A builder of robot training cells wants a small six-axis industrial arm from us, with a gripper and the plate that closes the table round its column. It goes into glazed cells in technical schools: dry rooms, trainees at it all day, the odd crash. They'd take 1,500 a year. Aim for the middle of the market: sound drives, nothing fancy elsewhere.

It must carry 3 kg at 541 mm reach, from the turning axis to the wrist centre, with the load's centre up to 60 mm out from the tool face and 50 mm off its axis. Tools mount to ISO 9409-1-31.5. I want 150° of swing to each side, 200°/s on the two big axes, repeat positioning within 0.05 mm, and picking close to the column. The gripper takes parts 20 to 27 mm wide, up to 0.5 kg, from raised nests; none may drop through the table. When the power goes, the arm stays where it is. Users need four air lines (0.7 MPa) and eight wires at the wrist. A school technician must be able to restore the zero positions with the cell builder's probe, which screws onto an M8 x 0.75 nose, and change worn wiring without dismantling joints. All up, stay under 32 kg.

The cell is fixed. Its frame has four M8 threads on a 150 mm square and 6 mm pins at (55, 78) and (-55, -78) from the turning axis, x towards the plugs. The tabletop is 179 mm above that, with M4 threads at (-190, ±14), (-60, ±108) and (185, ±108). Under the table you have 300 x 200 mm, loose plugs apart. The cabinet exists: six 230 V servo drives, 24 V brake outputs, RS-422. We cast, machine, mould and assemble. Our volume won't pay for pressure die casting tools, and we can't heat-treat castings ourselves.

**Design reasoning**

## What 3 kg at full stretch asks of each joint

The worst case is the arm level and stretched. I estimate the masses beyond the shoulder at 6 kg (upper arm with drives), 2.4 kg (elbow), 2.1 kg (wrist housing) and 0.9 kg (wrist body). With the 3 kg load 655 mm out, the shoulder holds 9.81 x (6 x 0.12 + 2.4 x 0.305 + 2.1 x 0.48 + 0.9 x 0.54 + 3 x 0.655) = 48 N m.

| Axis | Needs | Rated / peak | Drive |
|---|---|---|---|
| A1 turn | 45 N m to reach 200°/s in 0.2 s (2.6 kg m²) | 76 / 150 | 400 W, 80:1 |
| A2 shoulder | 48 N m held | 52 / 107 | 370 W, 100:1 |
| A3 elbow | 20 N m held | 29 / 56 | 200 W, belt, 80:1 |
| A4 forearm roll | 4.4 N m | 12 / 25 | 100 W, 50:1 |
| A5 wrist bend | 4.4 N m | 6 / 17 | 50 W, belt, 50:1 |
| A6 tool roll | 3 x 9.81 x 0.05 = 1.5 N m | 3.3 / 8 | 30 W, 50:1 |

The A1 figure leaves out the rotor's own inertia, which 80² multiplies; the peak torque has to cover that.

## Dividing the reach and supporting the arm

The shoulder lies 20 mm ahead of A1, both links are 260 mm, and the forearm's axis is offset by 20 mm: 20 + 260 + √(260² + 20²) = 541 mm.

| Choice | Taken | Rejected, and why |
|---|---|---|
| Links | 260 / 260 | 330 / 190: folded to the same 155°, the wrist stays 193 mm from the shoulder instead of 132 |
| Shoulder | arm between two cheeks | arm on one side: 141 N hanging about 100 mm beside the column adds 14 N m of tilt, and the free side for the cables is lost |
| Gears | strain wave | planetary: 3 arcminutes of play is 0.47 mm at 541 mm |
| A3 motor | beside the joint, on a belt | in line: 102 mm of motor plus 34 mm of gear fill the elbow and block its cables |
| Links' making | gravity die castings | milled from solid: the upper arm alone needs a block of 131 x 364 x 132 mm, about 17 kg |

The arm's 76 mm waist turns in an 84 mm gap. On the right is the A2 gear, whose own crossed roller bearing locates the arm. On the left a ball bearing floats by 0.4 mm on a hollow trunnion. A3 and A5 repeat this with the sides swapped. The right cheek is a separate casting, so that the A2 drive can be pushed in from the side.

## Drives with a way through for the wires

A1 and A4 are coaxial with the wiring, so their gears and shafts are hollow. Steel tubes of 26 and 18 mm bore keep the bundles off the turning shafts. A1, A2 and A4 use frameless motors, built into turned housings with brake and resolver screwed on behind. The rear bearing is clamped; the front one floats.

The A3 belt runs over two 30-tooth pulleys 130 mm apart. At peak it pulls 56 / 80 / 0.0239 = 29 N plus the gear's losses; the belt maker's rating for 9 mm of width must be set against that. A5 has 24 teeth and 87 mm. Both motors sit on slotted plates for tensioning.

Gear outputs are held by friction. The tightest is A6: four M3 on 13 mm at 3.5 kN give 4 x 3,500 x 0.12 x 0.0065 = 11 N m against 8.

## Pieces and how they are made

| Pieces | Material | Process and what it asks |
|---|---|---|
| Base, column, upper arm, elbow and wrist housings, wrist body, drive cheek | A356, T6 at a contractor | gravity die, sand cores except in the cheek; 2° draft, 1.5 mm stock, milled seats |
| Seven covers | PC-ABS | injection moulded, 2.5 mm wall |
| Motor housings, bearing shields, A6 motor plate, pulleys, caps, tool adapter | 6061-T6 | turned |
| Fingers, interface plate, angle block, hose clamp | 6061-T6 | milled |
| Rotor shafts, trunnions | C45 | turned; shafts ground, A1's and A4's hardened at the seal |
| A4 wear ring | 100Cr6 | turned, hardened, ground |
| Tool flange, gauge cartridges, feeler pins | stainless 303 | turned |
| Cable tubes | stainless 304 | sawn, ground |
| Stop block; zero block | 42CrMo4; S235 | milled |
| Stop sleeve | polyurethane | moulded |
| Motor, connector and floor plates, surround; brackets | DC01; S235 | laser cut |
| Tie posts | 11SMnPb30 | turned |
| Hose guide | acetal | milled |
| Finger pads | NBR | cut from sheet |
| Feeler springs | stainless 304 | coiled |
| Resolver board | FR4 | circuit board |

Gears, motors, brakes, resolvers, belts, bearings, seals, sockets, buffers, the surround's rubber strips and the gripper are bought.

## Crashes and lost zeros

Software ends each range. Half a degree later A1, A2, A3 and A5 meet polyurethane buffers. A1's is a sleeve on a steel blade 22 mm wide and 6 mm thick. Struck about 10 mm above its root, the blade yields at 22 x 6² / 6 x 650 / 10 = 8.6 kN. At 200°/s the stretched arm carries ½ x 2.6 x 3.5² = 16 J without the rotor's share, at the 340°/s set as peak 46 J, and the sleeve takes about 10 J. A full-speed crash therefore bends the blade, which unscrews and is replaced; how far it bends at 46 J plus the rotor's share, and what the buffers of A2, A3 and A5 take, has still to be worked out.

For zeroing, A1 to A5 each have a cartridge with the M8 x 0.75 nose. The probe pushes its sprung pin into a 120° notch in the next link. A6 has two pairs of engraved lines, one for the bare flange and one for the adapter.

## Wires, air and the hose to the gripper

The harness climbs through A1, enters the arm through the A2 trunnion, passes the A3 trunnion and goes through A4. It divides at plug pairs under the arm's and the wrist's covers. A board in the base reads the six resolvers and reports to the cabinet over RS-422. Four air lines and eight wires end at a plate on the wrist. From there two hoses and a switch cable hang in a 420 mm loop to a clamp on the gripper.

## Picking downward, and the table

An angle block tilts the gripper by 36°. With a level forearm it points straight down at 54° of wrist bend instead of 90°, which leaves 66° to the limit. The pads open from 18 to 30 mm.

The surround comes in two halves, since the column stands in the way of a single plate. It is cut to the base's outline, with about 3.5 mm of play round the drum and 70 - 66 = 4 mm beside the connector box. A roomier cut, 14 mm from the box, would let flat parts slip through edgeways, and 4 mm still lets the thinnest through. A rubber angle strip along the edge therefore closes the rest. It is glued on once both halves are screwed down, with its lip pushed up to the base.

## Order of building, and service

1. Build the frameless drives on the bench. Lower the A1 drive into the base.
2. Screw on the column through the window in its saddle. Set in the arm, then the A2 drive, trunnion and drive cheek.
3. Fit the plug plate, draw the arm's harness up from the base and close the floor from below.
4. Add the elbow with the A3 gear and belt, then the A4 drive, wrist housing, wrist body, A6 drive and flange.
5. Lay in the forearm's harness, fit the A5 motor and belt, zero the axes, close the covers and mount the gripper. The wrist's cable cover goes on after the gripper's hose.

The forearm's harness goes in through a 94 x 48 mm hand hole under the elbow. Changing it takes off covers, the A5 motor and the wrist's interface plate, since the eight user wires are soldered to that plate's socket.

## Check against the brief

- **3 kg:** met for all axes but A2, within the rated torques above; not shown for A2. A2 has at most 8% to spare when stretched, and links a tenth heavier than I estimate would use up most of that, so the links must be weighed and long holds there need a heating test. If either goes wrong, A2 needs a stronger drive.
- **Reach 541 mm:** met.
- **Picking close to the column:** to be tested; folded, the wrist centre comes to 132 mm from the shoulder.
- **Swing 150°:** met, 170°.
- **200°/s:** met at rated motor speed, 225°/s on A1 and 300°/s on A2. The 340°/s peak set for both needs 4,530 rpm from a 3,000 rpm motor on A1 and 5,670 rpm from a 5,000 rpm motor on A2; the motor maker must confirm it.
- **0.05 mm:** to be tested.
- **Under 32 kg:** 28.4 kg by estimate; to be weighed.
- **Parts of 20 to 27 mm and 0.5 kg:** met. The pads open from 18 to 30 mm, and at a friction of 0.3 they hold 2 x 70 x 0.3 = 42 N against 5 N of weight.
- **None lost through the table:** met; the surround leaves at most 4 mm round the base, and the lip of its rubber strip closes that.
- **Holding without power:** met for A1, A2 and A4, to be tested for A3, A5 and A6. Every motor has a brake. A2's holds 1 x 100 = 100 N m against 48, A4's 1 x 50 = 50 N m against 4.4, and A1 has no weight to hold. Those of A3, A5 and A6 must hold 0.25, 0.09 and 0.03 N m at the motor, to be agreed with the maker. A broken A3 or A5 belt would let that joint drop, with the drives on or off. As on other small arms with belts, the brakes stay on the motors; the manual has both belts checked every year and changed every second year, and forbids reaching under a raised arm that isn't propped. With trainees about, the hazard stays open: the cell builder hasn't yet said whether this will do, and if not, A3 and A5 need brakes on their gears' input shafts.
- **Air and wires, tool face, frame and table threads:** met, with four lines, eight wires, M5 threads on a 31.5 mm circle and holes at the places given, but the gripper takes two of the four air lines and the wrist's only socket. Whether users need them all beside the gripper is a question to the buyer; if so, the plate needs two more lines and a second socket with wires of its own.
- **Cabinet:** voltages, brake outputs and RS-422 match; the data link is to be tested.
- **Room under the table:** met, about 262 x 183 mm.
- **Zeroing by probe:** met for A1 to A5, the last with the wrist's cable cover off; missed for A6, which is set by eye. It needs a sixth cartridge, in a holder pinned and screwed to the wrist body only for zeroing, and a notch in the tool adapter. How the holder's pins and screws fit beside the A6 gear's screws, in a wall of (55 - 38) / 2 = 8.5 mm, has to be worked out.
- **Wiring change:** met for the forearm, with eight wires to solder. The arm's harness is drawn through with bare contacts and gets its plugs in place, which is slower. Missed for the A6 motor's leads: they are fixed to the motor, so the A6 drive has to come out. A plug pair in the hollow A5 trunnion must let the length that bends be changed from outside; whether it fits the bore has to be worked out.
- **All-day use:** not shown; the life of gears, belts and harness must be reckoned from the cell's daily cycle.
- **Cost:** not costed; drives, gears and dies must be priced before release.

Weak spots still open: at the ends of A6 the gripper's hose is twisted by almost a full turn, more than a 420 mm loop should bear for long. It and the forearm's harness are wearing parts, and programs should keep A6 away from its limits; its ±350° must be narrowed to what the hose bears. The hose loop also hangs below the fingertips, which suits raised nests but not a flat table; the cell builder has yet to tell us how high the nests stand.

I haven't yet put the three changes called for above, to the A6 zeroing, the A6 leads and the A6 range, into the model that follows. All hold up its release, the first two because the brief asks for what they bring.

design.py (build123d, millimetres) builds the pieces and their assembly, and ends with product, the parts list, where each made piece names the folder of its shop programs. Its other words: bodies: what moves as one, the first standing still; joins: how the copies of a body hold; joints: a tree, each at 0 in the pose drawn; stops: copies that meet at the end of a range; couples: gears, screws, belts and cables; springs: their two ends; order: each copy with the way it comes from, and how far; show: about six seconds of the product at work; stands: false if it is held, hung or bolted down; mounted: what a wall, door or bench holds; part_of: the larger machine; yearly: how many are made in a year; spec: the ratings, loads, sizes and flows of such a product; drives: what moves each axis; tools: tool points with their payload; harnesses: wires and cables with their ends, holds and runs, cut to length; tolerances: datums, sizes and fits that matter, by piece. Part 1 of 5:

FILE: design.py
"""Six-axis industrial arm, 3 kg payload and 541 mm reach, with the gripper and the table surround of its training cell."""
import math
from bisect import bisect
from collections import namedtuple
from functools import cache
from itertools import accumulate

from build123d import *


# Each link is drawn with x forward, y to its left and z up.
X, Y, Z = Vector(1, 0, 0), Vector(0, 1, 0), Vector(0, 0, 1)
FLIP = Rot(180, 0, 0)

# ---- Axes
SHOULDER_X, SHOULDER_Z = 20, 345  # height above the foot
ARM_LENGTH, ELBOW_OFFSET, FOREARM_LENGTH, FLANGE_DISTANCE = 260, 20, 260, 75
POSE = {"A1": 100, "A2": -80, "A3": 89, "A4": 180, "A5": -45, "A6": -180}
LIMITS = {"A1": (-170, 170), "A2": (-170, 50), "A3": (-110, 155), "A4": (-185, 185), "A5": (-120, 120), "A6": (-350, 350)}

# ---- Castings and covers
WALL, THIN_WALL, COVER_WALL, STOCK, PRINT, DRAFT = 5, 4, 2.5, 1.5, 20, 2
WELL_D, WELL_FLOOR, BOSS_D, LEAD_IN, SLIP, PRESS = 7, 2, 10, 0.5, 0.04, 0.02
ARM_COVER_HOLE = 3.6  # ISO 273 coarse for M3: it takes up the scatter of the long mouldings
BEARING_PRESS = 0.012  # N7 seats and k5 journals
PITCH = {2: 0.4, 2.5: 0.45, 3: 0.5, 4: 0.7, 5: 0.8, 6: 1, 8: 1.25, 10: 1.5}
CLEARANCE = {2.5: 2.9, 3: 3.4, 4: 4.5, 5: 5.5, 6: 6.6, 8: 9}

# ---- Base
FOOT, FOOT_HEIGHT, FOOT_HOLES, FOOT_PINS = 179, 18, 150, [(55, 78), (-55, -78)]
BASE_TOP, BASE_WALL = 189, 8
BASE_WAIST = [(86, 12), (82, 50), (83, 110), (90, 165), (92, BASE_TOP + 3)]
BOX_END, BOX_HALF, BOX_MIDDLE, BOX_HEIGHT, BOX_FLANGE, BOX_MOUTH = 146, 66, 105, 152, 9, (104, 122)
BOX_SCREWS = [(y, z) for y in (-58.5, 58.5) for z in (-62, 0, 62)]
GEAR_WELL_D, DECK = 114, 12
FLOOR_PLATE_D, FLOOR_PLATE_T, FLOOR_OPENING_D, FLOOR_PCD, FLOOR_RECESS = 150, 3, 128, 140, 6

# ---- A1 stop: a tempered steel blade on a foot, in a polyurethane sleeve. The sleeve takes 10 J at 7.2 kN; the blade yields at 8.6 kN
STOP_X, STOP_SEAT, STOP_TOP, STOP_FOOT, STOP_BLADE, STOP_FILLET = 111, 179, 204, (22, 48, 7), 6, 4
STOP_SCREWS, STOP_PINS, STOP_OVERRUN, STOP_END_WALL = [(4, 18), (4, -18)], [(-6, 18), (-6, -18)], 0.5, 3

# ---- Buffers of A2, A3 and A5, which the links meet half a degree past their limits
BUFFER_D, BUFFER_LOW, BUFFER_TALL, BUFFER_STUD = 20, 5, 10, 4
A2_REAR_BUFFER, A2_FRONT_BUFFER = (-53, 0, 284), 98  # its seat; how far down the saddle's slope
A3_BUFFERS, A3_BUFFER_SEAT = {1: 92, -1: 112}, 43.4  # x on top and underneath; from the forearm's axis
A5_BUFFERS, A5_BUFFER_D, A5_PIN = [(-49.8, 16.4), (-49.8, -16.4)], 14, (6, 70)

# ---- Zeroing. A probe pushes a cartridge's sprung pin into a notch of the next link
ZERO = {"A1": 0, "A2": -90, "A3": 90, "A4": 0, "A5": 0}
GAUGE_D, GAUGE_COLLAR, GAUGE_HEXAGON, GAUGE_SHOULDER, GAUGE_HEIGHT = 12, 1.5, 9, 4, 9
GAUGE_THREAD, GAUGE_NECK, GAUGE_RELIEF, GAUGE_BORE, GAUGE_FLOOR = 8, 6.4, 1.5, 5, 1
PROBE_THREAD, PROBE_PITCH, PROBE_NECK = 8, 0.75, 6.9  # the probe's nut screws onto this M8 x 0.75 nose, down to the shoulder
FEELER_D, FEELER_PLAY, FEELER_HEAD, FEELER_TIP, FEELER_LIFT, FEELER_CLIP = 3, 0.02, (4.7, 1.4), 10, 7.5, (2.3, 6, 0.6)  # clip DIN 6799
FEELER_SPRING, FEELER_TRAVEL = (4.2, 0.3, 9), 1.9  # outside, wire and free length
NOTCH_BELOW, NOTCH_L, NOTCH_ANGLE, NOTCH_CUTTER, LINE_DEPTH = 12, 5, 120, 8, 0.2
# The A1 notch has a block of its own, whose arm reaches over the stop and over the path of the column's lug
ZERO_POST, ZERO_TIP, ZERO_TOP, ZERO_ARM, ZERO_W, ZERO_NOTCH_DEPTH = (128, 144), 105, 216, 4, 22, 1
ZERO_SCREWS, ZERO_PINS, ZERO_PIN = [(138.5, 7), (138.5, -7)], [(132, 7), (132, -7)], (4, 8)
A2_MARK, A3_MARK, MARK_W = ((-51, 51), 9, 45, 1.2), ((-48, 31), 10, 32, 34), 2.5  # sighting ribs beside the notches: middle, length, slope and height

# ---- Column: rows of height, rear, front, half width, fullness
COLUMN_LOW, COLUMN_FLOOR, COLUMN_GAP, COLUMN_CHEEK, COLUMN_SPLIT, SPLIT_WALL = 191, 202, 42, 50, -58, 10
COLUMN_ROWS = [(COLUMN_LOW - 8, -92, 92, 92, 2), (210, -92, 92, 92, 2), (232, -90, 82, 91, 2.1), (254, -84, 63, 90, 2.5), (274, -77, 60, 89, 3), (298, -66, 69, 88, 3.5),
               (322, -55, 78, 88, 3.8), (345, -44, 80, 87, 4), (366, -33, 76, 86, 4), (383, -22, 64, 81, 4), (393, -9, 51, 71, 3.8), (398, 2, 40, 58, 3.5), (401, 13, 28, 34, 3)]
SADDLE_Z, SADDLE_KNEE, SADDLE_SLOPE, SADDLE_WINDOW_D, SADDLE_COVER_END = 285, -12, 36, 68, -39
SADDLE_SLOPE_SCREWS = [(56, 28), (56, -28), (68, 0), (108, 24), (108, -24)]
SADDLE_RING = (-27, -16, 14, 0.5)  # a round recess in the cover: x, y, diameter and depth
A2_COVER_EDGE = [(20, 208), (21, 239), (29, 272), (45, 302), (61, 338), (59, 360), (47, 376), (28, 384), (9, 382), (-7, 369), (-22, 341), (-36, 310), (-49, 276), (-57, 246), (-58, 210)]
A2_COVER_SAG, COVER_GAP = (-15, 205), 0.6
A2_COVER_SCREWS = [(0, 81, 307), (11, 84, 217), (-49, 69, 217)]
DRIVE_CHEEK_SCREWS, DRIVE_CHEEK_SEAT = [(-50, 214), (50, 214), (-54, 268), (28, 266), (-42, 302), (40, 290)], -66  # the first three open into the foot
DRIVE_CHEEK_PINS, DRIVE_CHEEK_WALL, CHEEK_RELIEF = [(-52, 241), (38, 238)], 7, (58, -62, 256)
LUG_HALF, LUG_THICK, GAUGE_WELL_D = 10, 7, 13
# The lugs at the foot: rows of distance from A1, underside, top, half width, fullness. The front one meets the stop; the A1 cartridge is sunk in the rear one
STOP_LUG = [(84, 192, 211.5, 25, 4), (90, 192, 211.2, 16, 4.5), (93, 192, 211, 11.8, 5), (97, 192, 210.8, LUG_HALF, 6), (106, 192, 210, LUG_HALF, 6), (118, 192, 208.5, LUG_HALF, 6),
            (121.5, 192.8, 207.2, 9, 5.5), (123, 195, 205, 7, 5)]
GAUGE_LUG = [(86, 214, 240, 16, 3.5), (91, 218, 235.5, 11, 4.5), (95, 219.7, 234.2, 9.3, 6), (100, 220, 234, 8.5, 7), (112, 220, 234, 8.5, 7), (116, 220, 234, 7.2, 7),
             (118.8, 220.1, 233.9, 4.4, 6), (120, 221, 233, 1.5, 4)]
A1_GAUGE, A2_GAUGE = (-111, 0, ZERO_TOP - ZERO_NOTCH_DEPTH + NOTCH_BELOW), (-14, COLUMN_GAP + LUG_THICK, 389)
A2_LUG = [(-45, 328), (-26, 328), (0, 386), (0, 396), (-21.5, 397)]
COLUMN_WALL, ARM_RELIEF = 6.5, [(-25, 61), (15, 62), (43, 76), (31, 112), (27, 150), (-25, 150)]

# ---- Upper arm, from the shoulder axis
ARM_OUTLINE = [(-55, 0), (-47, -28), (-28, -47), (0, -55), (28, -47), (48, -27), (55, 0), (51, 35), (39, 75), (29, 110), (25, 150), (28, 190), (37, 225),
               (46, 258), (42, 282), (26, 302), (0, 309), (-32, 297), (-52, 265), (-66, 225), (-74, 185), (-76, 145), (-72, 95), (-65, 50)]
ARM_WAIST, ARM_GAP, ARM_CHEEK, ARM_SEAM, ARM_HALF, ARM_WALL = 38, 46, 56, 66, 83, 7
ARM_FLARE_CENTRE, ARM_FLARE_R, ARM_FLARE_SLOPE = (-10, 200), 113, 0.8
ARM_WAIST_EDGE, ARM_FLARE_BLEND = [(7, -0.2), (1.5, 2.2), (0, 5)], [(-6, 30), (1.1, 4.2), (3.3, 1.4), (6.4, 0), (40, 0)]
ARM_INNER_BLEND = [(0, 10), (1.4, 5.2), (4, 1.7), (8, 0), (70, 0)]
ARM_COVER_SCREWS = [(-44, 262), (-63, 110), (20, 100), (25, 215)]
ARM_RIDGE, ARM_RIDGE_LEAN, ARM_FACET_ANGLE = (-26, 146), 8, 2
TROUGH_SAG, ELBOW_SWING_R = 24, 66
LUG_HOLLOW_AT, LUG_HOLLOW_R = (33, 0, 179), 30  # a ball-shaped hollow in the front trough clears the column's stop lug while the A2 buffer gives
WRIST_SCOOP = [(104, 134), (122, 147), (129, 159), (140, 172), (144, 186), (144, 222), (142, 240), (130, 256)]  # diameter and x along the folded forearm
A3_GAUGE, A3_LUG = (-46, ARM_GAP + LUG_THICK, 289), [(-62, 224), (-48, 224), (-25, 301), (-55, 298)]

# ---- Elbow housing, from the elbow axis: rows of x, underside, top, half width, fullness
ELBOW_END, ELBOW_HALF, ELBOW_HUB_D, FOREARM_R = 132, 44, 78, 47
ELBOW_ROWS = [(-65, -4, 10, 11, 2.1), (-63, -15, 22, 27, 2.4), (-55, -29, 38, 42, 2.7), (-39, -41, 54, 49, 2.8), (-18, -47, 64, 49, 2.7), (4, -48, 68, 47, 2.6), (32, -39, 68, 44, 2.6),
              (60, -29, 68, 43, 2.4), (86, -27, 67, 45, 2.1), (112, -27, 67, FOREARM_R, 2), (ELBOW_END + STOCK, -27, 67, FOREARM_R, 2)]
ELBOW_FLAT, ELBOW_FLAT_D, ELBOW_MARK = 42, 112, (118, 130, 3, 2)  # the mark on top: from, to, half width and height
A4_GAUGE = (96, 45, 27)
# The hand hole underneath lies over the harness's tie, the earth screw and the A4 plugs
HATCH_X, HATCH_HALF, HATCH_R, HATCH_TAB = (-28, 66), 24, 8, 7
ELBOW_COVER_SCREWS, ELBOW_EARTH = [(-20, -10, -38), (58, 10, -20.5)], (36, 15, -24)

# ---- Wrist housing, from the wrist centre, as it stands with A4 at 180 degrees: rows as for the elbow, then how far the left cheek bulges down
WRIST_START, WRIST_GAP, WRIST_SEAM, WRIST_FORK, WRIST_HALF = ELBOW_END + 1 - FOREARM_LENGTH, 29, 38, -61, 61
WRIST_ROWS = [(WRIST_START - 4, -47, 47, 46, 2, 0), (-118, -47, 47, 53, 2.3, 0), (-102, -47, 47, WRIST_HALF, 2.9, 0), (-84, -47, 46, WRIST_HALF, 3.2, 0), (-62, -46, 45, WRIST_HALF, 3.5, 1),
              (-44, -45, 44, WRIST_HALF, 3.7, 14), (-22, -45, 44, WRIST_HALF, 3.8, 18), (0, -44, 44, WRIST_HALF, 3.8, 13), (18, -41, 41, 60, 3.8, 8), (33, -33, 33, 57, 3.8, 4),
              (43, -23, 21, 49, 3.6, 1), (48, -13, 11, 37, 3.2, 0), (50, -6, 4, 22, 3, 0)]
FACET_X, FACET_ANGLE, RIDGE_ANGLE = -66, 4, 5
WRIST_COVER_SCREWS = {side: [(-121, 0), (-52, 32), (-54, -33), last] for side, last in ((1, (-32, -49)), (-1, (27, -21)))}
NECK_D, NECK_BORE, NECK_HOLE, FORK_WINDOW_D = 70, 56, 28, 48
NECK_END, A5_GAUGE = A4_GAUGE[0] - NOTCH_L / 2 - FOREARM_LENGTH, (31, -WRIST_SEAM, 0)  # the neck reaches under the A4 cartridge

# ---- Interface plate, under the A5 motor behind the wrist's cable cover: an M12 socket (IEC 61076-2-101) and four M5 air ports
INTERFACE_SEAT, INTERFACE, INTERFACE_T, INTERFACE_SCREWS = (-88, -8, -30), (44, 18), 8, [(-18, 1.8), (-18, -4)]
WRIST_SOCKET, WRIST_PORTS = (-5.5, 0.5), [(x, y) for y in (4.5, -4.5) for x in (7.5, 16.5)]
PUSH_IN_L, PUSH_IN_DEPTH, TOOL_PLUG_AXIS, TOOL_PLUG_TAIL, TOOL_PLUG_TURN = 14, 10, 28, 20, 25
HOSE_SLOT, HOSE_SLOT_TOP, HOSE_SLOT_DEPTH = (-102, -68), -25, 13

# ---- Wrist body
HAND_D, HAND_TAIL_D, HAND_TAIL, HAND_ROOM_D, HAND_HUB_D, HAND_HALF = 55, 47, -43, 38, 50, 28
HAND_TAIL_R, HAND_ROOM_R = 16, 10
# The A6 motor's leads leave it backward, along its flat; gland and leads slide in through a groove in the bore
A6_OUTLET, A6_GLAND_SIZE, LEAD_GROOVE_D = (16, -16.5, 0), (7, 10), 11

Gear = namedtuple("Gear", "size ratio flange_d flange_t body_d length pcd count screw out_d out_pcd out_count out_screw spigot_d bore shaft grams")
GEARS = {"A1": Gear(25, 80, 107, 10, 86, 46, 96, 8, 5, 70, 54, 8, 6, 82, 29, 35, 1700),
         "A2": Gear(20, 100, 93, 7, 72, 35, 82, 6, 5, 58, 44, 8, 5, 70, 0, 25, 1050),
         "A3": Gear(17, 80, 79, 7, 63, 34, 71, 6, 4, 50, 38, 6, 4, 48, 0, 11, 800),
         "A4": Gear(17, 50, 79, 5, 63, 34, 71, 6, 4, 50, 38, 6, 4, 52, 21, 25, 720),
         "A5": Gear(14, 50, 62, 5, 46, 20, 54, 6, 3, 36, 22, 6, 3, 30, 0, 8, 280),
         "A6": Gear(11, 50, 53, 5, 38, 23, 46, 6, 3, 24, 13, 4, 3, 36, 0, 5, 200)}
SPIGOT, PILOT, MOTOR_FLANGE = 2.5, 2, 5

# ---- Frameless motors with brake and resolver. The rear bearing is clamped in the housing and on the shaft, the front one floats in a shield
Kit = namedtuple("Kit", "watts rpm can_d stator_d stator_l rotor_d bearing front_bearing brake_d brake_l brake_pcd resolver_d resolver_l tail_d brake_nm grams")
KITS = {"A1": Kit(400, 3000, 86, 80, 35, 48, (35, 47, 7), (35, 44, 5), 72, 14, 63, 53, 8, 34, 2, 950),
        "A2": Kit(370, 5000, 73, 68, 22, 46, (25, 37, 7), (25, 32, 4), 56, 11, 48, 26, 8, 12, 1, 450),
        "A4": Kit(100, 3000, 56, 50, 20, 32, (25, 37, 7), (25, 32, 4), 56, 11, 48, 40, 7, 24, 1, 190)}
STATOR_GAP, CAN_FLOOR, CAN_LIP, BRAKE_PILOT, PLUG_HOLE, RESOLVER_FLANGE, RESOLVER_PILOT, SHAFT_FLAT, O_RING = 5, 10, 1.5, 1.5, 14, 2, 1, 0.8, 1.5
SHIELD_SEAT, CAM, RING_T, RING_GROOVE = -4.5, (1.5, 9), 1, 0.5
SHIELD_PRESS, SHIELD_SLIP = 0.06, 0.03  # the rim is tight in any H7 seat, and the bearing still floats once the bore has closed
CAM_SCREW = namedtuple("SetScrew", "d length z")(2.5, 4, 1.1)  # holds the A6 cam on the flat of the motor's shaft
PLUG_TURN, PLUG_WAY_D, PLUG_WAY_R = {"A1": 45, "A2": 60, "A4": 240}, 14, {"A2": 39, "A4": 32}
BUSH_GRIP, BUSH_LIP, BUSH_STRETCH = 3, 2.5, 0.8  # the polyurethane bushes are stretched over the tubes' ends
TUBES, TUBE_GRIND = {"A1": (28, 1), "A4": (20, 1)}, 0.3  # diameter and wall as drawn, and what grinding takes off the diameter
# A lip seal in the floor of each hollow gear's cup runs on the hardened nose of the rotor shaft, and keeps the grease out of the gap round the tube
GREASE_SEALS, SEAL_LEAD = {"A1": (32, 42, 5), "A4": (23, 32, 5)}, (0.8, 1.2)

# ---- Flanged servo motors with brake and resolver
Servo = namedtuple("Servo", "watts square corner_d stator_l brake_l resolver_l resolver_d pilot_d pcd screw shaft_l grams")
SERVOS = {"A3": Servo(200, 60, 78, 56, 28, 18, 44, 50, 70, 4, 17, 1300),
          "A5": Servo(50, 40, 53, 42, 24, 14, 32, 30, 46, 3, 15, 520),
          "A6": Servo(30, 28, 36, 45, 16, 11, 26, 20, 30, 2.5, 14, 230)}

# ---- Belt stages, 82 teeth each: HTD 410-5M-9 and HTD 246-3M-6
Belt = namedtuple("Belt", "pitch length teeth width back line root_r groove_depth tip_r rim pulley_l low")
BELTS, FLANK_ANGLE = {"A3": Belt(5, 410, 30, 9, 1.6, 0.57, 1.56, 2.16, 0.48, 1.5, 11.5, 65.5), "A5": Belt(3, 246, 24, 6, 1.2, 0.38, 0.91, 1.28, 0.3, 1.5, 8.5, 46)}, 7
# A key to DIN 6885 A drives each pulley. A screw in the shaft's end clamps it on a shoulder, through a cap that is also its outer flange
Hub = namedtuple("Hub", "key key_l in_shaft in_hub cap_t screw screw_l")
HUBS, SHAFT_SHOULDER, KEY_START, CAP_GAP, PULLEY_FLANGE = {"A3": Hub(4, 8, 2.5, 1.8, 1.5, 4, 10), "A5": Hub(2, 6, 1.2, 1, 1, 3, 8)}, 4, 0.2, 0.3, 4
SPAN = {axis: (b.length - b.teeth * b.pitch) / 2 for axis, b in BELTS.items()}
A3_BELT_LEAN, A3_MOTOR_TURN, A3_MOTOR_FACE = 11, 20, 58
PLATE_THICK, PLATE_TRAVEL = {"A3": 3, "A5": 2}, 2
PLATE_SCREWS = {"A3": [(-36, -6, 4), (36, 6, 4), (-14, 39, 4)], "A5": [(6, 28, 3), (6, -28, 3), (-25, 21, 4)]}  # x and z from the motor's axis, thread

# ---- Support bearings on hollow trunnions
Trunnion = namedtuple("Trunnion", "bearing step_d length bore flange_d flange_t pcd")
LARGE_TRUNNION, SMALL_TRUNNION = Trunnion((50, 65, 7), 52, 19, 44, 65, 3, 58), Trunnion((30, 42, 7), 33, 17, 25, 48, 3, 41)
TRUNNION_SLIP, BEARING_FLOAT = 0.01, 0.4  # the gear's own bearing locates the link; this one floats on a g6 journal
A4_SEAL, WEAR_RING, WEAR_RING_LEAD, WEAR_RING_PRESS = (75, 85, 7), (71, 11), (1.4, 2), 0.06  # the lip runs on a hardened ring, and passes 2.5 clear of the neck and its notch

# ---- Where each gear's output face lies, and the wall that is screwed to it
A1_OUT, A2_OUT, A3_OUT, A4_OUT, A5_OUT, A6_OUT = COLUMN_LOW + PILOT, -75, 28, 118, 23, 65
OUT_WALL = {"A1": COLUMN_FLOOR - A1_OUT, "A2": 6, "A3": 7, "A4": 7, "A5": 4, "A6": 3}

# ---- Cable brackets, tie posts and earth points, each on threads of its own
STRAP_W, STRAP_T, STRAP_REACH, STRAP_TIP, STRAP_PITCH, TIE_NOTCH = 10, 3, 28, 5, 10, (4, 2)
TIE_POST, TIE_POST_REACH = (-28, 54), 37
STUD_POSTS = {"Elbow": ("A3", 30), "Wrist": ("A4", 18)}  # between that gear's output screws; from the post's foot to its tie
POST_D, POST_SPOOL_D, POST_GROOVE, POST_COLLAR, POST_HEXAGON = 7, 11, (6, 5), 2.5, 10  # the tie lies in a groove between two collars; a key fits the outer one
POST_THREAD, POST_STUD, POST_RELIEF = 4, 6, (3, 1.7)

# ---- Connector plate, from its middle, and the resolver board behind it
PANEL, PANEL_T = (128, 142), 3
MOTOR_SOCKET, MOTOR_SOCKET_HOLE, MOTOR_SOCKET_SCREWS = (-12, -34), (56, 36), (66, 32)
ROUND_SOCKETS = {"data": (-40, 2), "probe": (-18, 2), "user": (4, 2)}
AIR_PORTS, EARTH_STUD = [(41, -51 + 17 * k) for k in range(4)], (23, 4)
BOARD, BOARD_T, BOARD_Y, BOARD_HOLES, SPACER = (98, 44), 1.6, 37, (90, 36), 10

# ---- Tool flange ISO 9409-1-31.5, adapter and gripper
FLANGE_D, FLANGE_SLIP, FLANGE_RECESS_D, FLANGE_PCD, FLANGE_PIN = 40, 0.03, 20, 31.5, 5
# The adapter centres on the flange's h8 rim; its skirt reaches back over flange and gear
ADAPTER_D, ADAPTER_RING_D, ADAPTER_NECK_D, ADAPTER_L, ADAPTER_SPIGOT = 70, 63, 56, 26, 3
ADAPTER_SKIRT, ADAPTER_REGISTER, ADAPTER_FLOOR = 23, 6, 13
ADAPTER_FLAT, ADAPTER_SCREW_Z, ADAPTER_SCREW_TURNS = 32, 3.8, (20, 50, 80)
BLOCK_X, BLOCK_W, BLOCK_L, BLOCK_CORNERS = (-22, 24), 46, 60, (16, 6)
BLOCK_SEAT, BLOCK_ANGLE, BLOCK_FLOOR, BLOCK_BOLTS, BLOCK_PIN = (-6, 0, 51), 36, 25, [(15, 0), (-15, 0)], (0, -16)
BLOCK_SCREWS, BLOCK_CLIP_SCREW = [(-2, 34), (6, 27), (11.5, 32.5)], (0, 12)
GRIPPER, GRIPPER_WAIST, GRIPPER_SHOULDER, GUIDE_T = (66, 28, 43), 58, 25, 5
GRIPPER_SCREWS, GRIPPER_GRIP, GUIDE_SCREWS = [(12, 4), (-12, 4)], 8, (57, 19)
GRIPPER_PORTS, GRIPPER_HOLES = [(0, 13), (0, 35)], [(20, 12), (-20, 12)]  # spare ports and mounting holes in its back
GRIPPER_INLETS, INLET_THREAD = [(9, 16), (-9, 16)], (5, 4)  # in its front: one M5 inlet opens the jaws, the other shuts them
SWITCH_D, SWITCH_L, SWITCH_THREAD, SWITCH_SEAT = 4, 22, 2, (26.6, 9, 2)  # the jaw switch lies in one of four C-slots
JAW, JAW_X, JAW_STROKE = (18, 12, 10), 13, 3
FINGER_W, FINGER_L, FINGER_T, FINGER_FOOT, FINGER_HEEL, FINGER_FILLET = 18, 32, 5, 5, 15, 2
FINGER_SCREWS, FINGER_WINDOW = [(-5, 3), (-5, -3)], (7, 7, 6)  # the window: x, z and diameter
FINGER_GAP, FINGER_PAD, PAD_T = 24, 14, 1.5  # the gap at half stroke
FITTING_D, FITTING_AXIS, FITTING_REACH, FITTING_TURN = 8, 6, 13, 50
# The hose guide, on the gripper's end: x across it, y along the hose. The clamp under it takes the hose's pull
HOLDER, HOLDER_MIDDLE, HOLDER_CORNER, HOLDER_EDGE = (20, 42, 14), (-4, 37), 4, 2
HOLDER_BORE, HOLDER_BORE_X, HOLDER_SCREWS, HOLDER_SLOT = 9, -7.5, (32.5, 39), (20, 6, 3)
CLAMP_BORE, CLAMP_D, CLAMP_T, CLAMP_ENDS, CLAMP_SLIT = 8.5, 16, 9, (-16.5, 13.5), 2
CLAMP_SCREWS, CLAMP_PINCH = [(3.6, 9), (-3.6, 9)], -11.5

# ---- Table surround, in two halves
TABLE_Z, SURROUND_T, SURROUND_R, SURROUND_NOTCH = 179, 3, 95, (150, 70)
STRIP, STRIP_INSIDE = (10, 6, 2), (92.2, 146.3, 66.3)  # the rubber angle along its edge: width, height and wall; then radius, end and half width on the inside
SURROUND = [(-208, 0.25), (203, 0.25), (203, 120), (-105, 120), (-208, 17)]
SURROUND_SCREWS = [(-190, 14), (-60, 108), (185, 108)]

# ======== Shapes that many pieces use

def facing(at, out, across=None):
    """The place whose z points along out."""
    return Plane(at, x_dir=across or (Y if abs(Vector(out).X) > 0.99 else X), z_dir=out).location


def spot(place, x=0, y=0, z=0):
    return (place * Pos(x, y, z)).position


def way(place, direction=Z):
    return spot(place, *direction) - place.position


def bolt_circle(pcd, count, z=0, start=None):
    start = 180 / count if start is None else start
    return [Rot(0, 0, start + 360 * k / count) * Pos(pcd / 2, 0, z) for k in range(count)]


def rod(d, at, out, length, end_d=None):
    plane = Plane(facing(at, out))
    return Solid.make_cone(d / 2, end_d / 2, length, plane) if end_d not in (None, d) else Solid.make_cylinder(d / 2, length, plane)


def round_ended(d, at, out, length, radius=3):
    core = rod(d, at, out, length)
    return core.fillet(radius, core.edges().filter_by(GeomType.CIRCLE).sort_by_distance(at)[:1])


def boss(d, at, out, length, draft=DRAFT):
    """A round boss that is d across at its face and widens behind it."""
    return rod(d, at, -Vector(out), length, d + 2 * length * math.tan(math.radians(draft)))


def block(x=(-500, 500), y=(-500, 500), z=(-500, 500)):
    return Solid.make_box(*(abs(b - a) for a, b in (x, y, z)), Plane((min(x), min(y), min(z))))


def side_wire(points, y, radius=0):
    wire = Wire.make_polygon([(x, y, z) for x, z in points])
    return Face(wire).fillet_2d(radius, wire.vertices()).outer_wire() if radius else wire


def slot_wire(length, radius, z):
    a, b, c, d = (Vector(x * length / 2, y * radius, z) for x, y in ((-1, -1), (1, -1), (1, 1), (-1, 1)))
    return Wire([Edge.make_line(a, b), Edge.make_tangent_arc(b, X, c), Edge.make_line(c, d), Edge.make_tangent_arc(d, -X, a)])


def prism(wire, along):
    return Solid.extrude(Face(wire), along)


def rib_boss(d, at, to_wall, along):
    """A boss that a rib of its own width ties to the wall."""
    at, aside = Vector(at), Vector(to_wall).cross(along).normalized() * (d / 2)
    nose = Edge.make_three_point_arc(at + aside, at - Vector(to_wall).normalized() * (d / 2), at - aside)
    return prism(Wire([nose, *Wire.make_polygon([at - aside, at - aside + to_wall, at + aside + to_wall, at + aside], close=False).edges()]), along)


def inset(points, by):
    """An anticlockwise outline moved inward."""
    ways = [(Vector(*b) - Vector(*p)).normalized() + (Vector(*p) - Vector(*a)).normalized() for a, p, b in zip(points[-1:] + points, points, points[1:] + points[:1])]
    return [(x - 2 * by * w.Y / w.length ** 2, z + 2 * by * w.X / w.length ** 2) for (x, z), w in zip(points, ways)]


def pad(points, levels, radius, draft=DRAFT):
    """A side outline with round corners, drawn along y and drafted away from the middle plane."""
    slope, root = math.tan(math.radians(draft)), min(map(abs, levels))
    return Solid.make_loft([side_wire(inset(points, (abs(y) - root) * slope), y, radius) for y in levels], ruled=True)


def oblong(x0, x1, z0, z1):
    return [(x0, z0), (x1, z0), (x1, z1), (x0, z1)]


def chamfered(points):
    """Corners (diameter, z) or (diameter, z, chamfer) as points (radius, z)."""
    corners, out = [Vector(p[0] / 2, p[1]) for p in points], []
    for k, (p, here) in enumerate(zip(points, corners)):
        near = (corners[k - 1], corners[(k + 1) % len(corners)])
        out += [here + (n - here).normalized() * p[2] for n in near] if len(p) > 2 else [here]
    return [(p.X, p.Y) for p in out]


def half_section(points):
    return Face(side_wire(chamfered(points), 0))


def ring_section(bore, d, z0, z1):
    return half_section([(bore, z0), (d, z0), (d, z1), (bore, z1)])


def link_section(x, y0, y1, half_width, n, bulge=0):
    """A link's outline across x. n: 2 an ellipse, 4 nearly square. Both halves lean in from the parting by the draft."""
    y, half, edges = (y0 + y1) / 2, (y1 - y0) / 2, []
    for high in (half_width, -half_width):
        lean = min(math.tan(math.radians(DRAFT)) * half_width * min(n - 2, 1), 0.6 * half)
        turns = [k * math.pi / 400 for k in range(401)]
        rise = [math.sin(t) ** (2 / n) if 0 < k < 400 else 0 for k, t in enumerate(turns)]
        fine = [Vector(x, y + (half - lean * r) * math.copysign(abs(math.cos(t)) ** (2 / n), math.cos(t)), high * r) for t, r in zip(turns, rise)]
        fine = [p - Y * (bulge * min(max((y - p.Y) / half, 0) ** 2, 1) * math.sin(math.pi / 2 * min(max(-p.Z, 0) / WRIST_GAP, 1)) ** 2) for p in fine]
        run = [0, *accumulate((b - a).length for a, b in zip(fine, fine[1:]))]
        spots = [(bisect(run, s := run[-1] * k / 12) - 1, s) for k in range(1, 12)]
        points = [fine[0], *(fine[i] + (fine[i + 1] - fine[i]) * ((s - run[i]) / (run[i + 1] - run[i])) for i, s in spots), fine[-1]]
        ways = [Vector(0, -lean, sign * high).normalized() * (run[-1] / 12) for sign in (1, -1)]
        edges.append(Edge.make_spline(points, ways, parameters=list(range(13)), scale=False))
    return Wire(edges)


def even(rows, count=22):
    """Rows at even steps, on curves through the given ones that never overshoot them."""
    steps = [math.hypot(b[0] - a[0], max(abs(v - u) for u, v in zip(a[1:4], b[1:4]))) for a, b in zip(rows, rows[1:])]
    rates = [[(v - u) / h for u, v in zip(a, b)] for a, b, h in zip(rows, rows[1:], steps)]
    slopes = [rates[0], *([2 * p * q / (p + q) if p * q > 0 else 0 for p, q in zip(a, b)] for a, b in zip(rates, rates[1:])), rates[-1]]
    out = []
    for i in range(count):
        s, k = i * sum(steps) / (count - 1), 0
        while k < len(steps) - 1 and s > steps[k]:
            s, k = s - steps[k], k + 1
        t, h = s / steps[k], steps[k]
        out.append([(1 + 2 * t) * (1 - t) ** 2 * a + t * (1 - t) ** 2 * h * p + t * t * (3 - 2 * t) * b + t * t * (t - 1) * h * q for a, b, p, q in zip(rows[k], rows[k + 1], slopes[k], slopes[k + 1])])
    return out


def link_body(rows, plane, wall=0, closed=-1, depth=55):
    """A smooth solid through the rows, or with wall the room inside it; closed names the row at the round end, which is depth long."""
    tip, inward, inner = rows[closed][0], 1 if closed == 0 else -1, []
    for x, y0, y1, half, *form in rows:
        ahead = max(1 - abs(x - tip) / depth, 0)
        aside = wall * math.sqrt(1 - ahead ** 2)
        inner.append((x + inward * wall * ahead, y0 + aside, y1 - aside, half - wall * half / max(r[3] for r in rows), *form))
    return Solid.make_loft([plane * link_section(*r) for r in even(inner)])


# ======== Machined features. out points to the tool; at is a hole's mouth, and the floor of all others

Cut = namedtuple("Cut", "kind name at out d depth through along", defaults=[None])


def feature(kind):
    return lambda name, at, out, d=0, depth=0, through=False: Cut(kind, name, Vector(at), Vector(out), d, depth, through)


faced, pocket, seat, spigot, stepped, back_faced, drilled, reamed, tapped = map(feature, ("face", "pocket", "seat", "spigot", "step", "back", "drill", "ream", "tap"))


def notch(name, at, out, along, length=NOTCH_L):
    return Cut("notch", name, Vector(at), Vector(out), NOTCH_CUTTER, NOTCH_CUTTER / 2 / math.tan(math.radians(NOTCH_ANGLE / 2)), False, Vector(along).normalized() * length)


def drill_depth(cut):
    """How deep the drill's full diameter goes."""
    return cut.depth + (0 if cut.through else {"tap": 1.5 * PITCH.get(cut.d, 1) + 0.25, "ream": 1}.get(cut.kind, 0))


def drill_size(cut):
    return round(cut.d - {"tap": PITCH.get(cut.d, 1), "ream": 0.2}.get(cut.kind, 0), 2)


def removed(cut):
    """The metal that a feature takes away."""
    d, h = cut.d, cut.depth
    if cut.kind == "notch":
        return facing(cut.at, cut.out, cut.along) * Solid.make_loft([slot_wire(cut.along.length, share * d / 2, share * h) for share in (0.01, 1)], ruled=True)
    if cut.kind in ("drill", "ream", "tap"):
        small, deep = drill_size(cut), drill_depth(cut)
        end = [(0, -h)] if cut.through else [(small, -h), (small, -deep)] * (small < d) + [(0, -deep - 0.3 * small)]
        profile = [(0, STOCK), (d, STOCK), (d, -h), *end]
    else:
        profile = {"face": [(0, 0), (d, 0), (d, PRINT), (0, PRINT)], "pocket": [(0, 0), (d, 0), (d, h), (0, h)], "back": [(0, 0), (d, 0), (d, -h), (0, -h)],
                   "seat": [(0, 0), (d, 0), (d, h - LEAD_IN), (d + 2 * LEAD_IN, h), (0, h)], "step": [(d, 0), (d + 40, 0), (d + 40, h + 1), (d, h + 1)],
                   "spigot": [(d, 0), (d + 40, 0), (d + 40, h + 1), (d - 4, h + 1), (d, h - 1)]}[cut.kind]
    return facing(cut.at, cut.out) * Solid.revolve(half_section(profile), 360, Axis.Z)


# ======== The skin

@cache
def column_skin(wall=0):
    return link_body(COLUMN_ROWS, Plane((0, 0, 0), x_dir=Z, z_dir=Y), wall)


@cache
def elbow_skin(wall=0):
    return link_body(ELBOW_ROWS, Plane.XZ, wall, closed=0) - [rod(ELBOW_FLAT_D, Y * side * (ELBOW_FLAT - wall), Y * side, 15, 2 * ELBOW_FLAT_D) for side in (1, -1)]


@cache
def wrist_skin(wall=0):
    facets = [Pos(FACET_X, side * (WRIST_HALF - wall), 0) * Rot(0, 0, side * FACET_ANGLE) * block((-80, 20), (0, side * 20), (-60, 60)) for side in (1, -1)]
    body = link_body(WRIST_ROWS, Plane.XZ, wall, depth=45) - facets
    for lean in (RIDGE_ANGLE, -RIDGE_ANGLE):
        body -= [Pos(0, side * (WRIST_HALF - wall - 0.2), 0) * Rot(lean, 0, 0) * block((-150, 60), (0, side * 20), (-60, 60)) for side in (1, -1)]
    return body


def above_saddle(lift, y0, y1):
    """All that lies over the column's saddle, raised by lift."""
    slope = math.radians(SADDLE_SLOPE)
    x, z = SADDLE_KNEE + lift * math.tan(slope / 2), SADDLE_Z + lift
    return prism(side_wire([(-100, z), (x, z), (100, z - (100 - x) * math.tan(slope)), (100, 420), (-100, 420)], y0), Y * (y1 - y0))


def arm_relief(side, wall=0):
    """The scoop in a cheek's front edge that takes the arm's flare when it reaches down."""
    place = Pos(SHOULDER_X, 0, SHOULDER_Z) * Rot(0, LIMITS["A2"][1] + 92, 0)
    return place * prism(side_wire(inset(ARM_RELIEF, -1.2 * wall), side * (COLUMN_GAP - 2), 6), Vector(0, side, ARM_FLARE_SLOPE) * (26 + wall))


def a2_cover_wire(y, by=0):
    *edge, sag = [Vector(x, y, z) for x, z in inset(A2_COVER_EDGE + [A2_COVER_SAG], by)]
    wire = Wire([Edge.make_spline(edge), Edge.make_three_point_arc(edge[-1], sag, edge[0])])
    return Face(wire).fillet_2d(4, wire.vertices()).outer_wire()


def hatch_wire(z, by=0):
    wire = Wire.make_polygon([(x, y, z) for x, y in inset(oblong(*HATCH_X, -HATCH_HALF, HATCH_HALF), by)])
    return Face(wire).fillet_2d(HATCH_R - by, wire.vertices()).outer_wire()


def arm_wire(y, by):
    """The arm's side outline, in four stretches: hub, front, head and back."""
    points, steps = [Vector(x, y, z) for x, z in inset(ARM_OUTLINE, by)], [0, *accumulate(map(math.dist, ARM_OUTLINE, ARM_OUTLINE[1:] + ARM_OUTLINE[:1]))]
    ways = [((b - p).normalized() + (p - a).normalized()).normalized() for a, p, b in zip(points[-1:] + points, points, points[1:] + points[:1])]
    return Wire([Edge.make_spline((points * 2)[a:b + 1], [ways[a], (ways * 2)[b]], parameters=steps[a:b + 1], scale=False) for a, b in ((0, 6), (6, 13), (13, 18), (18, 24))])


def arm_loft(levels):
    """The arm's side outline through levels of (y, inset)."""
    return Solid.make_loft([arm_wire(*level) for level in levels], ruled=True)


def arm_inset(y):
    return abs(y) * math.tan(math.radians(DRAFT))


def flare_rim(side, y, wall=0, drop=0):
    (x, z), r = ARM_FLARE_CENTRE, ARM_FLARE_R - wall * math.hypot(1, ARM_FLARE_SLOPE)
    z -= (ARM_SEAM - y) * ARM_FLARE_SLOPE + drop
    a, b, c = (Vector(x + r * math.sin(t), side * y, z - r * math.cos(t)) for t in (-1, 0, 1))
    return Wire([Edge.make_three_point_arc(a, b, c), *Wire.make_polygon([c, c - Z * 300, a - Z * 300, a], close=False).edges()])


def under_flare(side, y0, wall=0):
    """The room beside the arm's waist, from y0 outward, under the slope on which the arm flares to its covers."""
    return prism(flare_rim(side, y0, wall), Vector(0, side, ARM_FLARE_SLOPE) * 70)


def under_blend(side, wall=0):
    """The same room, with the slope blended into the waist."""
    return Solid.make_loft([flare_rim(side, ARM_WAIST - wall + out, wall, drop) for out, drop in (ARM_INNER_BLEND if wall else ARM_FLARE_BLEND)], ruled=True)


@cache
def arm_skin():
    edge = ARM_SEAM + STOCK
    body = arm_loft([(y, arm_inset(y)) for y in (-edge, 0, edge)])
    for side in (1, -1):
        waist = arm_loft([(side * (ARM_WAIST - drop), by) for drop, by in ARM_WAIST_EDGE])
        body -= under_blend(side) - waist
    return body


def arm_cover_skin(side, wall=0):
    levels = [(ARM_SEAM - 1, arm_inset(ARM_SEAM) + wall - 0.2), (ARM_HALF - wall, 8 + wall)] if wall else [(ARM_SEAM, arm_inset(ARM_SEAM)), (ARM_HALF - 2, 8), (ARM_HALF - 0.5, 9.4), (ARM_HALF, 11.2)]
    skin = arm_loft([(side * y, by) for y, by in levels]) - under_flare(side, ARM_WAIST, wall)
    for turn in (ARM_RIDGE_LEAN, -90):  # one facet falls to the back, one to the shoulder
        skin -= Pos(ARM_RIDGE[0], side * (ARM_HALF - wall), ARM_RIDGE[1]) * Rot(0, turn, 0) * Rot(0, 0, side * ARM_FACET_ANGLE) * block((-90, 20), (0, side * 10), (-200, 200))
    if wall:
        roof = Shell([face for face in skin.faces().filter_by(GeomType.PLANE) if side * face.normal_at().Y > 0.99])
        skin = skin.solid().fillet(0.6 * wall, [edge for edge in roof.edges() if sum(edge in face.edges() for face in roof.faces()) == 1])
    return skin


def arm_fork(wall=0, half=ARM_GAP):
    """The gap between the arm's cheeks; its floor is two troughs, which take the forearm at the ends of its travel."""
    gap = rod(2 * (ELBOW_SWING_R + wall), (0, -half, ARM_LENGTH), Y, 2 * half)
    radius = (ARM_GAP ** 2 + TROUGH_SAG ** 2) / (2 * TROUGH_SAG) + wall
    for limit, sign in zip(LIMITS["A3"], (1, -1)):
        floor = ELBOW_OFFSET + sign * (FOREARM_R + 3 + wall)
        a, c = (Vector(-75, y, floor - sign * (radius - math.sqrt(radius ** 2 - half ** 2))) for y in (-half, half))
        rim = Wire([Edge.make_three_point_arc(a, (-75, 0, floor), c), *Wire.make_polygon([c, (-75, half, -sign * 75), (-75, -half, -sign * 75), a], close=False).edges()])
        gap += Pos(0, 0, ARM_LENGTH) * Rot(0, limit - 90, 0) * prism(rim, X * (205 if sign > 0 else 220))
    return gap


def wrist_scoop(wall=0):
    """The hollow in the arm's front in which the wrist turns, with the tool's plug and hoses, while the forearm is folded down."""
    profile = [(0, WRIST_SCOOP[0][1]), *((d + 2 * wall, x) for d, x in WRIST_SCOOP), (0, WRIST_SCOOP[-1][1])]
    return Pos(0, 0, ARM_LENGTH) * Rot(0, LIMITS["A3"][1] - 90, 0) * facing(Z * ELBOW_OFFSET, X) * Solid.revolve(half_section(profile), 360, Axis.Z)


def lug_hollow(wall=0):
    return Solid.make_sphere(LUG_HOLLOW_R + wall, Plane(LUG_HOLLOW_AT))


def base_skin():
    drum = Wire([Edge.make_spline([Vector(r, 0, z) for r, z in BASE_WAIST]), *Wire.make_polygon([(r, 0, z) for r, z in (BASE_WAIST[-1], (0, BASE_WAIST[-1][1]), (0, BASE_WAIST[0][1]), BASE_WAIST[0])], close=False).edges()])
    return Solid.revolve(Face(drum), 360, Axis.Z)


# ======== Where the drives lie in their links. A gear's z runs from its rear face to its output

SHOULDER, ELBOW_AXIS, WRIST_CENTRE = Pos(SHOULDER_X, 0, SHOULDER_Z), Pos(0, 0, ARM_LENGTH), Pos(FOREARM_LENGTH, 0, ELBOW_OFFSET)
GEAR_AT = {axis: facing(at, out) * Pos(0, 0, -GEARS[axis].length) for axis, at, out in (
    ("A1", Z * A1_OUT, Z), ("A2", Y * A2_OUT, -Y), ("A3", Y * A3_OUT, -Y), ("A4", (A4_OUT, 0, ELBOW_OFFSET), X), ("A5", Y * A5_OUT, -Y), ("A6", X * A6_OUT, X))}
CASE = {**GEAR_AT, "A3": ELBOW_AXIS * GEAR_AT["A3"]}
OUTPUT = {**GEAR_AT, "A2": SHOULDER * GEAR_AT["A2"], "A4": WRIST_CENTRE.inverse() * GEAR_AT["A4"]}
TRUNNION_AT = {"A2": SHOULDER * facing(Y * COLUMN_CHEEK, Y) * Rot(0, 0, 90), "A3": ELBOW_AXIS * facing(-Y * ARM_CHEEK, -Y) * Rot(0, 0, -102), "A5": facing(-Y * WRIST_SEAM, -Y) * Rot(0, 0, 168)}
BELT_AT = {"A3": ELBOW_AXIS * facing(Y * A3_MOTOR_FACE, Y) * Rot(0, 0, A3_BELT_LEAN - 90) * Pos(-SPAN["A3"], 0, 0), "A5": facing(Y * WRIST_SEAM, Y) * Pos(-SPAN["A5"], 0, 0)}
PLATE_AT = {axis: facing(place.position, Y) for axis, place in BELT_AT.items()}
BELT_WAY, MOTOR_TURN = {"A3": A3_BELT_LEAN - 90, "A5": 0}, {"A3": 90 - A3_MOTOR_TURN, "A5": -90}
SLOPE = Pos(SADDLE_KNEE, 0, SADDLE_Z) * Rot(0, SADDLE_SLOPE, 0)
SADDLE_SCREWS = [SLOPE * Pos(*p) for p in SADDLE_SLOPE_SCREWS]
PANEL_AT, INTERFACE_AT = facing((BOX_END, 0, BOX_MIDDLE), X), facing(INTERFACE_SEAT, -Y)
FOOT_BOLTS = [(x * FOOT_HOLES / 2, y * FOOT_HOLES / 2) for x in (1, -1) for y in (1, -1)]
STOP_AT = Pos(STOP_X, 0, STOP_SEAT)
A3_BUFFER_AT = [facing((x, 0, ELBOW_OFFSET + side * A3_BUFFER_SEAT), Z * side) for side, x in A3_BUFFERS.items()]
GAUGE_AT = {"A1": facing(A1_GAUGE, Z), "A2": facing(A2_GAUGE, Y), "A3": facing(A3_GAUGE, Y), "A4": facing(A4_GAUGE, Y), "A5": facing(A5_GAUGE, -Y)}
STRAP_AT = {"column": facing((SHOULDER_X, 54, 302), Y, -Z), "arm": facing((-8, -58, 219), -Y, (-0.2, 0, -1)), "wrist": facing((-47, -WRIST_SEAM, 4), -Y, (-1, 0, 0.5)), "base": Pos(14, 0, FLOOR_RECESS + SPACER)}
STRAP_HOLES = {link: [place * Pos(x, 0) for x in (0, STRAP_PITCH)] for link, place in STRAP_AT.items()}
EARTH_AT = {"column": facing((-20, 54, 295), Y, (0.3, 0, -1)), "arm": facing((-42, -58, 232), -Y, (0.2, 0, -1)), "elbow": facing(ELBOW_EARTH, -Z, (-1, -0.3, 0)), "wrist": facing((-36, -WRIST_SEAM, 26), -Y, (-1, 0, -0.3))}
POST_AT = {link: OUTPUT[axis] * Pos(0, -GEARS[axis].out_pcd / 2, GEARS[axis].length + OUT_WALL[axis]) for link, (axis, _) in STUD_POSTS.items()}


def gear_taps(axis, depth, through=False):
    g, belted = GEARS[axis], axis in BELTS
    places = bolt_circle(g.pcd, g.count, g.flange_t if belted else -MOTOR_FLANGE)
    return [tapped(f"{axis} gear screws", spot(CASE[axis] * p), way(CASE[axis]) * (-1 if belted else 1), g.screw, depth, through) for p in places]


def output_seat(axis):
    """The pilot and the screw holes for a gear's output flange."""
    g, place = GEARS[axis], OUTPUT[axis]
    holes = [drilled(f"{axis} output screws", spot(place * p), -way(place), CLEARANCE[g.out_screw], OUT_WALL[axis] + STOCK + 0.5, True) for p in bolt_circle(g.out_pcd, g.out_count, g.length, 0)]
    return [seat(f"{axis} output pilot", spot(place, z=g.length), -way(place), g.out_d, PILOT), *holes]

def trunnion_seat(axis, trunnion, wall):
    place = TRUNNION_AT[axis]
    taps = [tapped("trunnion screws", spot(place * p), way(place), 3, wall + 0.5, True) for p in bolt_circle(trunnion.pcd, 4, 0, 0)]
    return [seat("trunnion bore", spot(place, z=-wall - 0.5), way(place), trunnion.step_d, wall + 0.5, True), *taps]


def bearing_seat(trunnion, face, out, lip):
    _, outer, width = trunnion.bearing
    return [seat("support bearing", out * (face - width), out, outer - BEARING_PRESS, width), pocket("cable way", out * (face - width - lip), out, outer - 6, lip + 1, True)]


def plate_taps(axis, depth):
    return [tapped("motor plate screws", PLATE_AT[axis].position + Vector(x, 0, z), Y, size, depth[size]) for x, z, size in PLATE_SCREWS[axis]]


def plug_way(axis, deck):
    """A notch beside the motor's pilot, under the drive's flange, through which its plugs pass."""
    place = CASE[axis] * Rot(0, 0, PLUG_TURN[axis])
    return pocket("plug way", spot(place, PLUG_WAY_R[axis], 0, -MOTOR_FLANGE - deck), way(place), PLUG_WAY_D, deck, True)


def zero_notch(axis, carrier, along):
    """The notch under an axis's cartridge; carrier is where the cartridge's link lies, at the zero, in the notched one."""
    place = carrier * GAUGE_AT[axis]
    return notch(f"{axis} zero notch", spot(place, z=-NOTCH_BELOW), way(place), along)


def wiring_bosses(link, length):
    return [boss(BOSS_D + 1, spot(p, z=STOCK), way(p), length) for p in (*STRAP_HOLES[link], EARTH_AT[link])]


def wiring_seats(link):
    return [pocket("bracket and earth seats", spot(p), way(p), BOSS_D + 4, STOCK + 1) for p in (*STRAP_HOLES[link], EARTH_AT[link])]


def wiring_taps(link):
    earth = tapped_through("earth screw", EARTH_AT[link], 4, WRIST_SEAM - WRIST_GAP) if link == "wrist" else tapped("earth screw", spot(EARTH_AT[link]), way(EARTH_AT[link]), 4, 7)
    return [*(tapped("bracket screws", spot(p), way(p), 3, 6) for p in STRAP_HOLES[link]), earth]


def tapped_through(name, place, d, wall):
    return tapped(name, spot(place), way(place), d, wall + 0.5, True)


def cored(d):
    return d - 2 * STOCK


# ======== Castings. Each has an outer body, the room that its sand core forms, and the prints and open gaps that carry the core

Casting = namedtuple("Casting", "outer room prints")


@cache
def base_casting():
    deck, well = spot(CASE["A1"]).Z - MOTOR_FLANGE, GEAR_WELL_D + 2 * BASE_WALL
    low, high, (wide, tall) = BOX_MIDDLE - BOX_HEIGHT / 2, BOX_MIDDLE + BOX_HEIGHT / 2, BOX_MOUTH
    foot = pad(oblong(-FOOT / 2, FOOT / 2, -8, FOOT_HEIGHT + 4), (-FOOT / 2, 0, FOOT / 2), 3, 1.5)
    box = pad(oblong(20, BOX_END + 12, low, high), (-BOX_HALF, 0, BOX_HALF), 6)
    stop = [rib_boss(13, spot(STOP_AT, x, y, -3), X * -14, Z * -13) for x, y in STOP_SCREWS]
    inside = half_section([(0, FOOT_HEIGHT), (152, FOOT_HEIGHT), (146, 50), (146, 85), (149, 112), (160, 160), (165, BASE_TOP - BASE_WALL), (0, BASE_TOP - BASE_WALL)])
    drum = Solid.revolve(inside.fillet_2d(5, [v for v in inside.vertices() if v.X > 0 and not 20 < v.Z < 170]), 360, Axis.Z)
    hollow = prism(side_wire(oblong(20, BOX_END - BOX_FLANGE, low + BASE_WALL + 1, high - BASE_WALL - 1), BASE_WALL - BOX_HALF, 4), Y * 2 * (BOX_HALF - BASE_WALL))
    prints = [rod(FLOOR_OPENING_D, Z * -5, Z, FOOT_HEIGHT + 7), block((-95, 95), (-95, 95), (-PRINT, -STOCK)),
              rod(cored(KITS["A1"].can_d), Z * (deck - DECK - 2), Z, DECK + 6), round_ended(GEAR_WELL_D, Z * (deck + STOCK), Z, 55, 1.5), rod(194, Z * (BASE_TOP + STOCK), Z, PRINT),
              prism(side_wire(oblong(BOX_END - 20, BOX_END + 15, BOX_MIDDLE - tall / 2, BOX_MIDDLE + tall / 2), -wide / 2), Y * wide),
              block((BOX_END + STOCK, BOX_END + PRINT), (-BOX_HALF - 5, BOX_HALF + 5), (low - 5, high + 5))]
    return Casting(base_skin() + [foot, box], drum + hollow - [rod(well, Z * (deck - DECK), Z, 70), *stop], prints)


def base_cuts():
    deck = spot(CASE["A1"]).Z - MOTOR_FLANGE
    return [faced("foot", Z * 0, -Z, 260), pocket("floor plate recess", Z * FLOOR_RECESS, -Z, FLOOR_PLATE_D + 1, FLOOR_RECESS + 1),
            *(tapped("floor plate screws", spot(p), -Z, 3, 6) for p in bolt_circle(FLOOR_PCD, 5, FLOOR_RECESS)),
            *(drilled("foot bolts", (x, y, 0), -Z, CLEARANCE[8], FOOT_HEIGHT + 4, True) for x, y in FOOT_BOLTS),
            *(back_faced("bolt faces", (1.24 * x, 1.24 * y, FOOT_HEIGHT), -Z, 68, 5, True) for x, y in FOOT_BOLTS),
            *(reamed("locating pins", (x, y, 0), -Z, 6, 9) for x, y in FOOT_PINS),
            faced("top", Z * BASE_TOP, Z, 190), pocket("gear seat", Z * deck, Z, GEAR_WELL_D - 3, STOCK + 1), seat("motor pilot", Z * (deck - DECK - 0.5), Z, KITS["A1"].can_d, DECK + 0.5, True),
            *gear_taps("A1", DECK + 0.5, True), *(pocket("stop seat", spot(STOP_AT, y=side * STOP_FOOT[1] / 4), Z, 35, STOCK + 1) for side in (1, -1)),
            *(tapped("stop screws", spot(STOP_AT, *p), Z, 6, 16.5, True) for p in STOP_SCREWS), *(reamed("stop dowels", spot(STOP_AT, *p), Z, 5, 6) for p in STOP_PINS),
            pocket("zero block seat", (sum(ZERO_POST) / 2, 0, STOP_SEAT), Z, 30, STOCK + 1), *(tapped("zero block screws", (*p, STOP_SEAT), Z, 4, 13.5, True) for p in ZERO_SCREWS),
            *(reamed("zero block dowels", (*p, STOP_SEAT), Z, ZERO_PIN[0], ZERO_PIN[1] / 2) for p in ZERO_PINS),
            faced("connector face", PANEL_AT.position, X, 210), *(tapped("connector plate screws", spot(PANEL_AT, *p), X, 4, 8) for p in BOX_SCREWS)]


def lug(points, face):
    return Solid.make_loft([side_wire(points, face - LUG_THICK - 1, 6), side_wire(inset(points, 0.4), face + STOCK, 6)], ruled=True)


def gauge_seat(axis, rise, d=GAUGE_D + 2):
    place = GAUGE_AT[axis]
    return [pocket("gauge seat", spot(place), way(place), d, rise), tapped_through("gauge thread", place, GAUGE_THREAD, LUG_THICK)]


def sighting_rib(mark, face):
    """A narrow rib whose top lies at y = face."""
    (x, z), length, slope, height = mark
    return facing((x, face, z), Y) * Rot(0, 0, slope) * Solid.make_loft([slot_wire(length - MARK_W, MARK_W / 2 + deep / 20, -deep) for deep in (0, height + 1)], ruled=True)


@cache
def column_casting():
    hub = SHOULDER.position
    stop_lug, gauge_lug = link_body(STOP_LUG, Plane.XZ), Rot(0, 0, 180) * link_body(GAUGE_LUG, Plane.XZ)
    outer = (column_skin() & block(y=(COLUMN_SPLIT - STOCK, 200))) + [stop_lug, gauge_lug, lug(A2_LUG, A2_GAUGE[1])]
    (x, y, z), *low = A2_COVER_SCREWS
    posts = [boss(BOSS_D, (x, y + STOCK, z), Y, y - COLUMN_GAP), *(prism(side_wire(oblong(x - 5, x + 5, COLUMN_FLOOR - 6, z + 5), y + STOCK, 4), Y * -14) for x, y, z in low)]
    pads = [boss(LARGE_TRUNNION.flange_d, hub + Y * (COLUMN_CHEEK + STOCK), Y, 7), *(boss(BOSS_D, spot(p, z=-9), -way(p), 6) for p in SADDLE_SCREWS), *wiring_bosses("column", 9)]
    room = (column_skin(COLUMN_WALL) & block(y=(COLUMN_SPLIT + SPLIT_WALL, 200), z=(COLUMN_FLOOR + STOCK, 500))) - above_saddle(-WALL, -100, COLUMN_GAP + COLUMN_WALL) - (posts + pads)
    room -= [arm_relief(side, WALL) for side in (1, -1)]
    fork = above_saddle(0, -COLUMN_GAP, COLUMN_GAP) - block(x=(-200, SADDLE_COVER_END - COVER_GAP), z=(0, SADDLE_Z + COVER_WALL))
    fork &= rod(2 * (COLUMN_ROWS[0][2] + COVER_GAP), Z * COLUMN_LOW, Z, 240)  # it ends at the stop lug's shoulder
    prints = [fork + [arm_relief(side) for side in (1, -1)], rod(SADDLE_WINDOW_D, Z * 230, Z, 70), rod(cored(40), Z * (COLUMN_LOW - 5), Z, 22), rod(196, Z * (COLUMN_LOW - STOCK), -Z, PRINT),
              rod(cored(GEARS["A2"].flange_d + 2), hub, -Y, PRINT - COLUMN_SPLIT), rod(cored(LARGE_TRUNNION.step_d), hub, Y, 60), prism(a2_cover_wire(56, -COVER_GAP), Y * 50) - posts]
    return Casting(outer, room, prints)
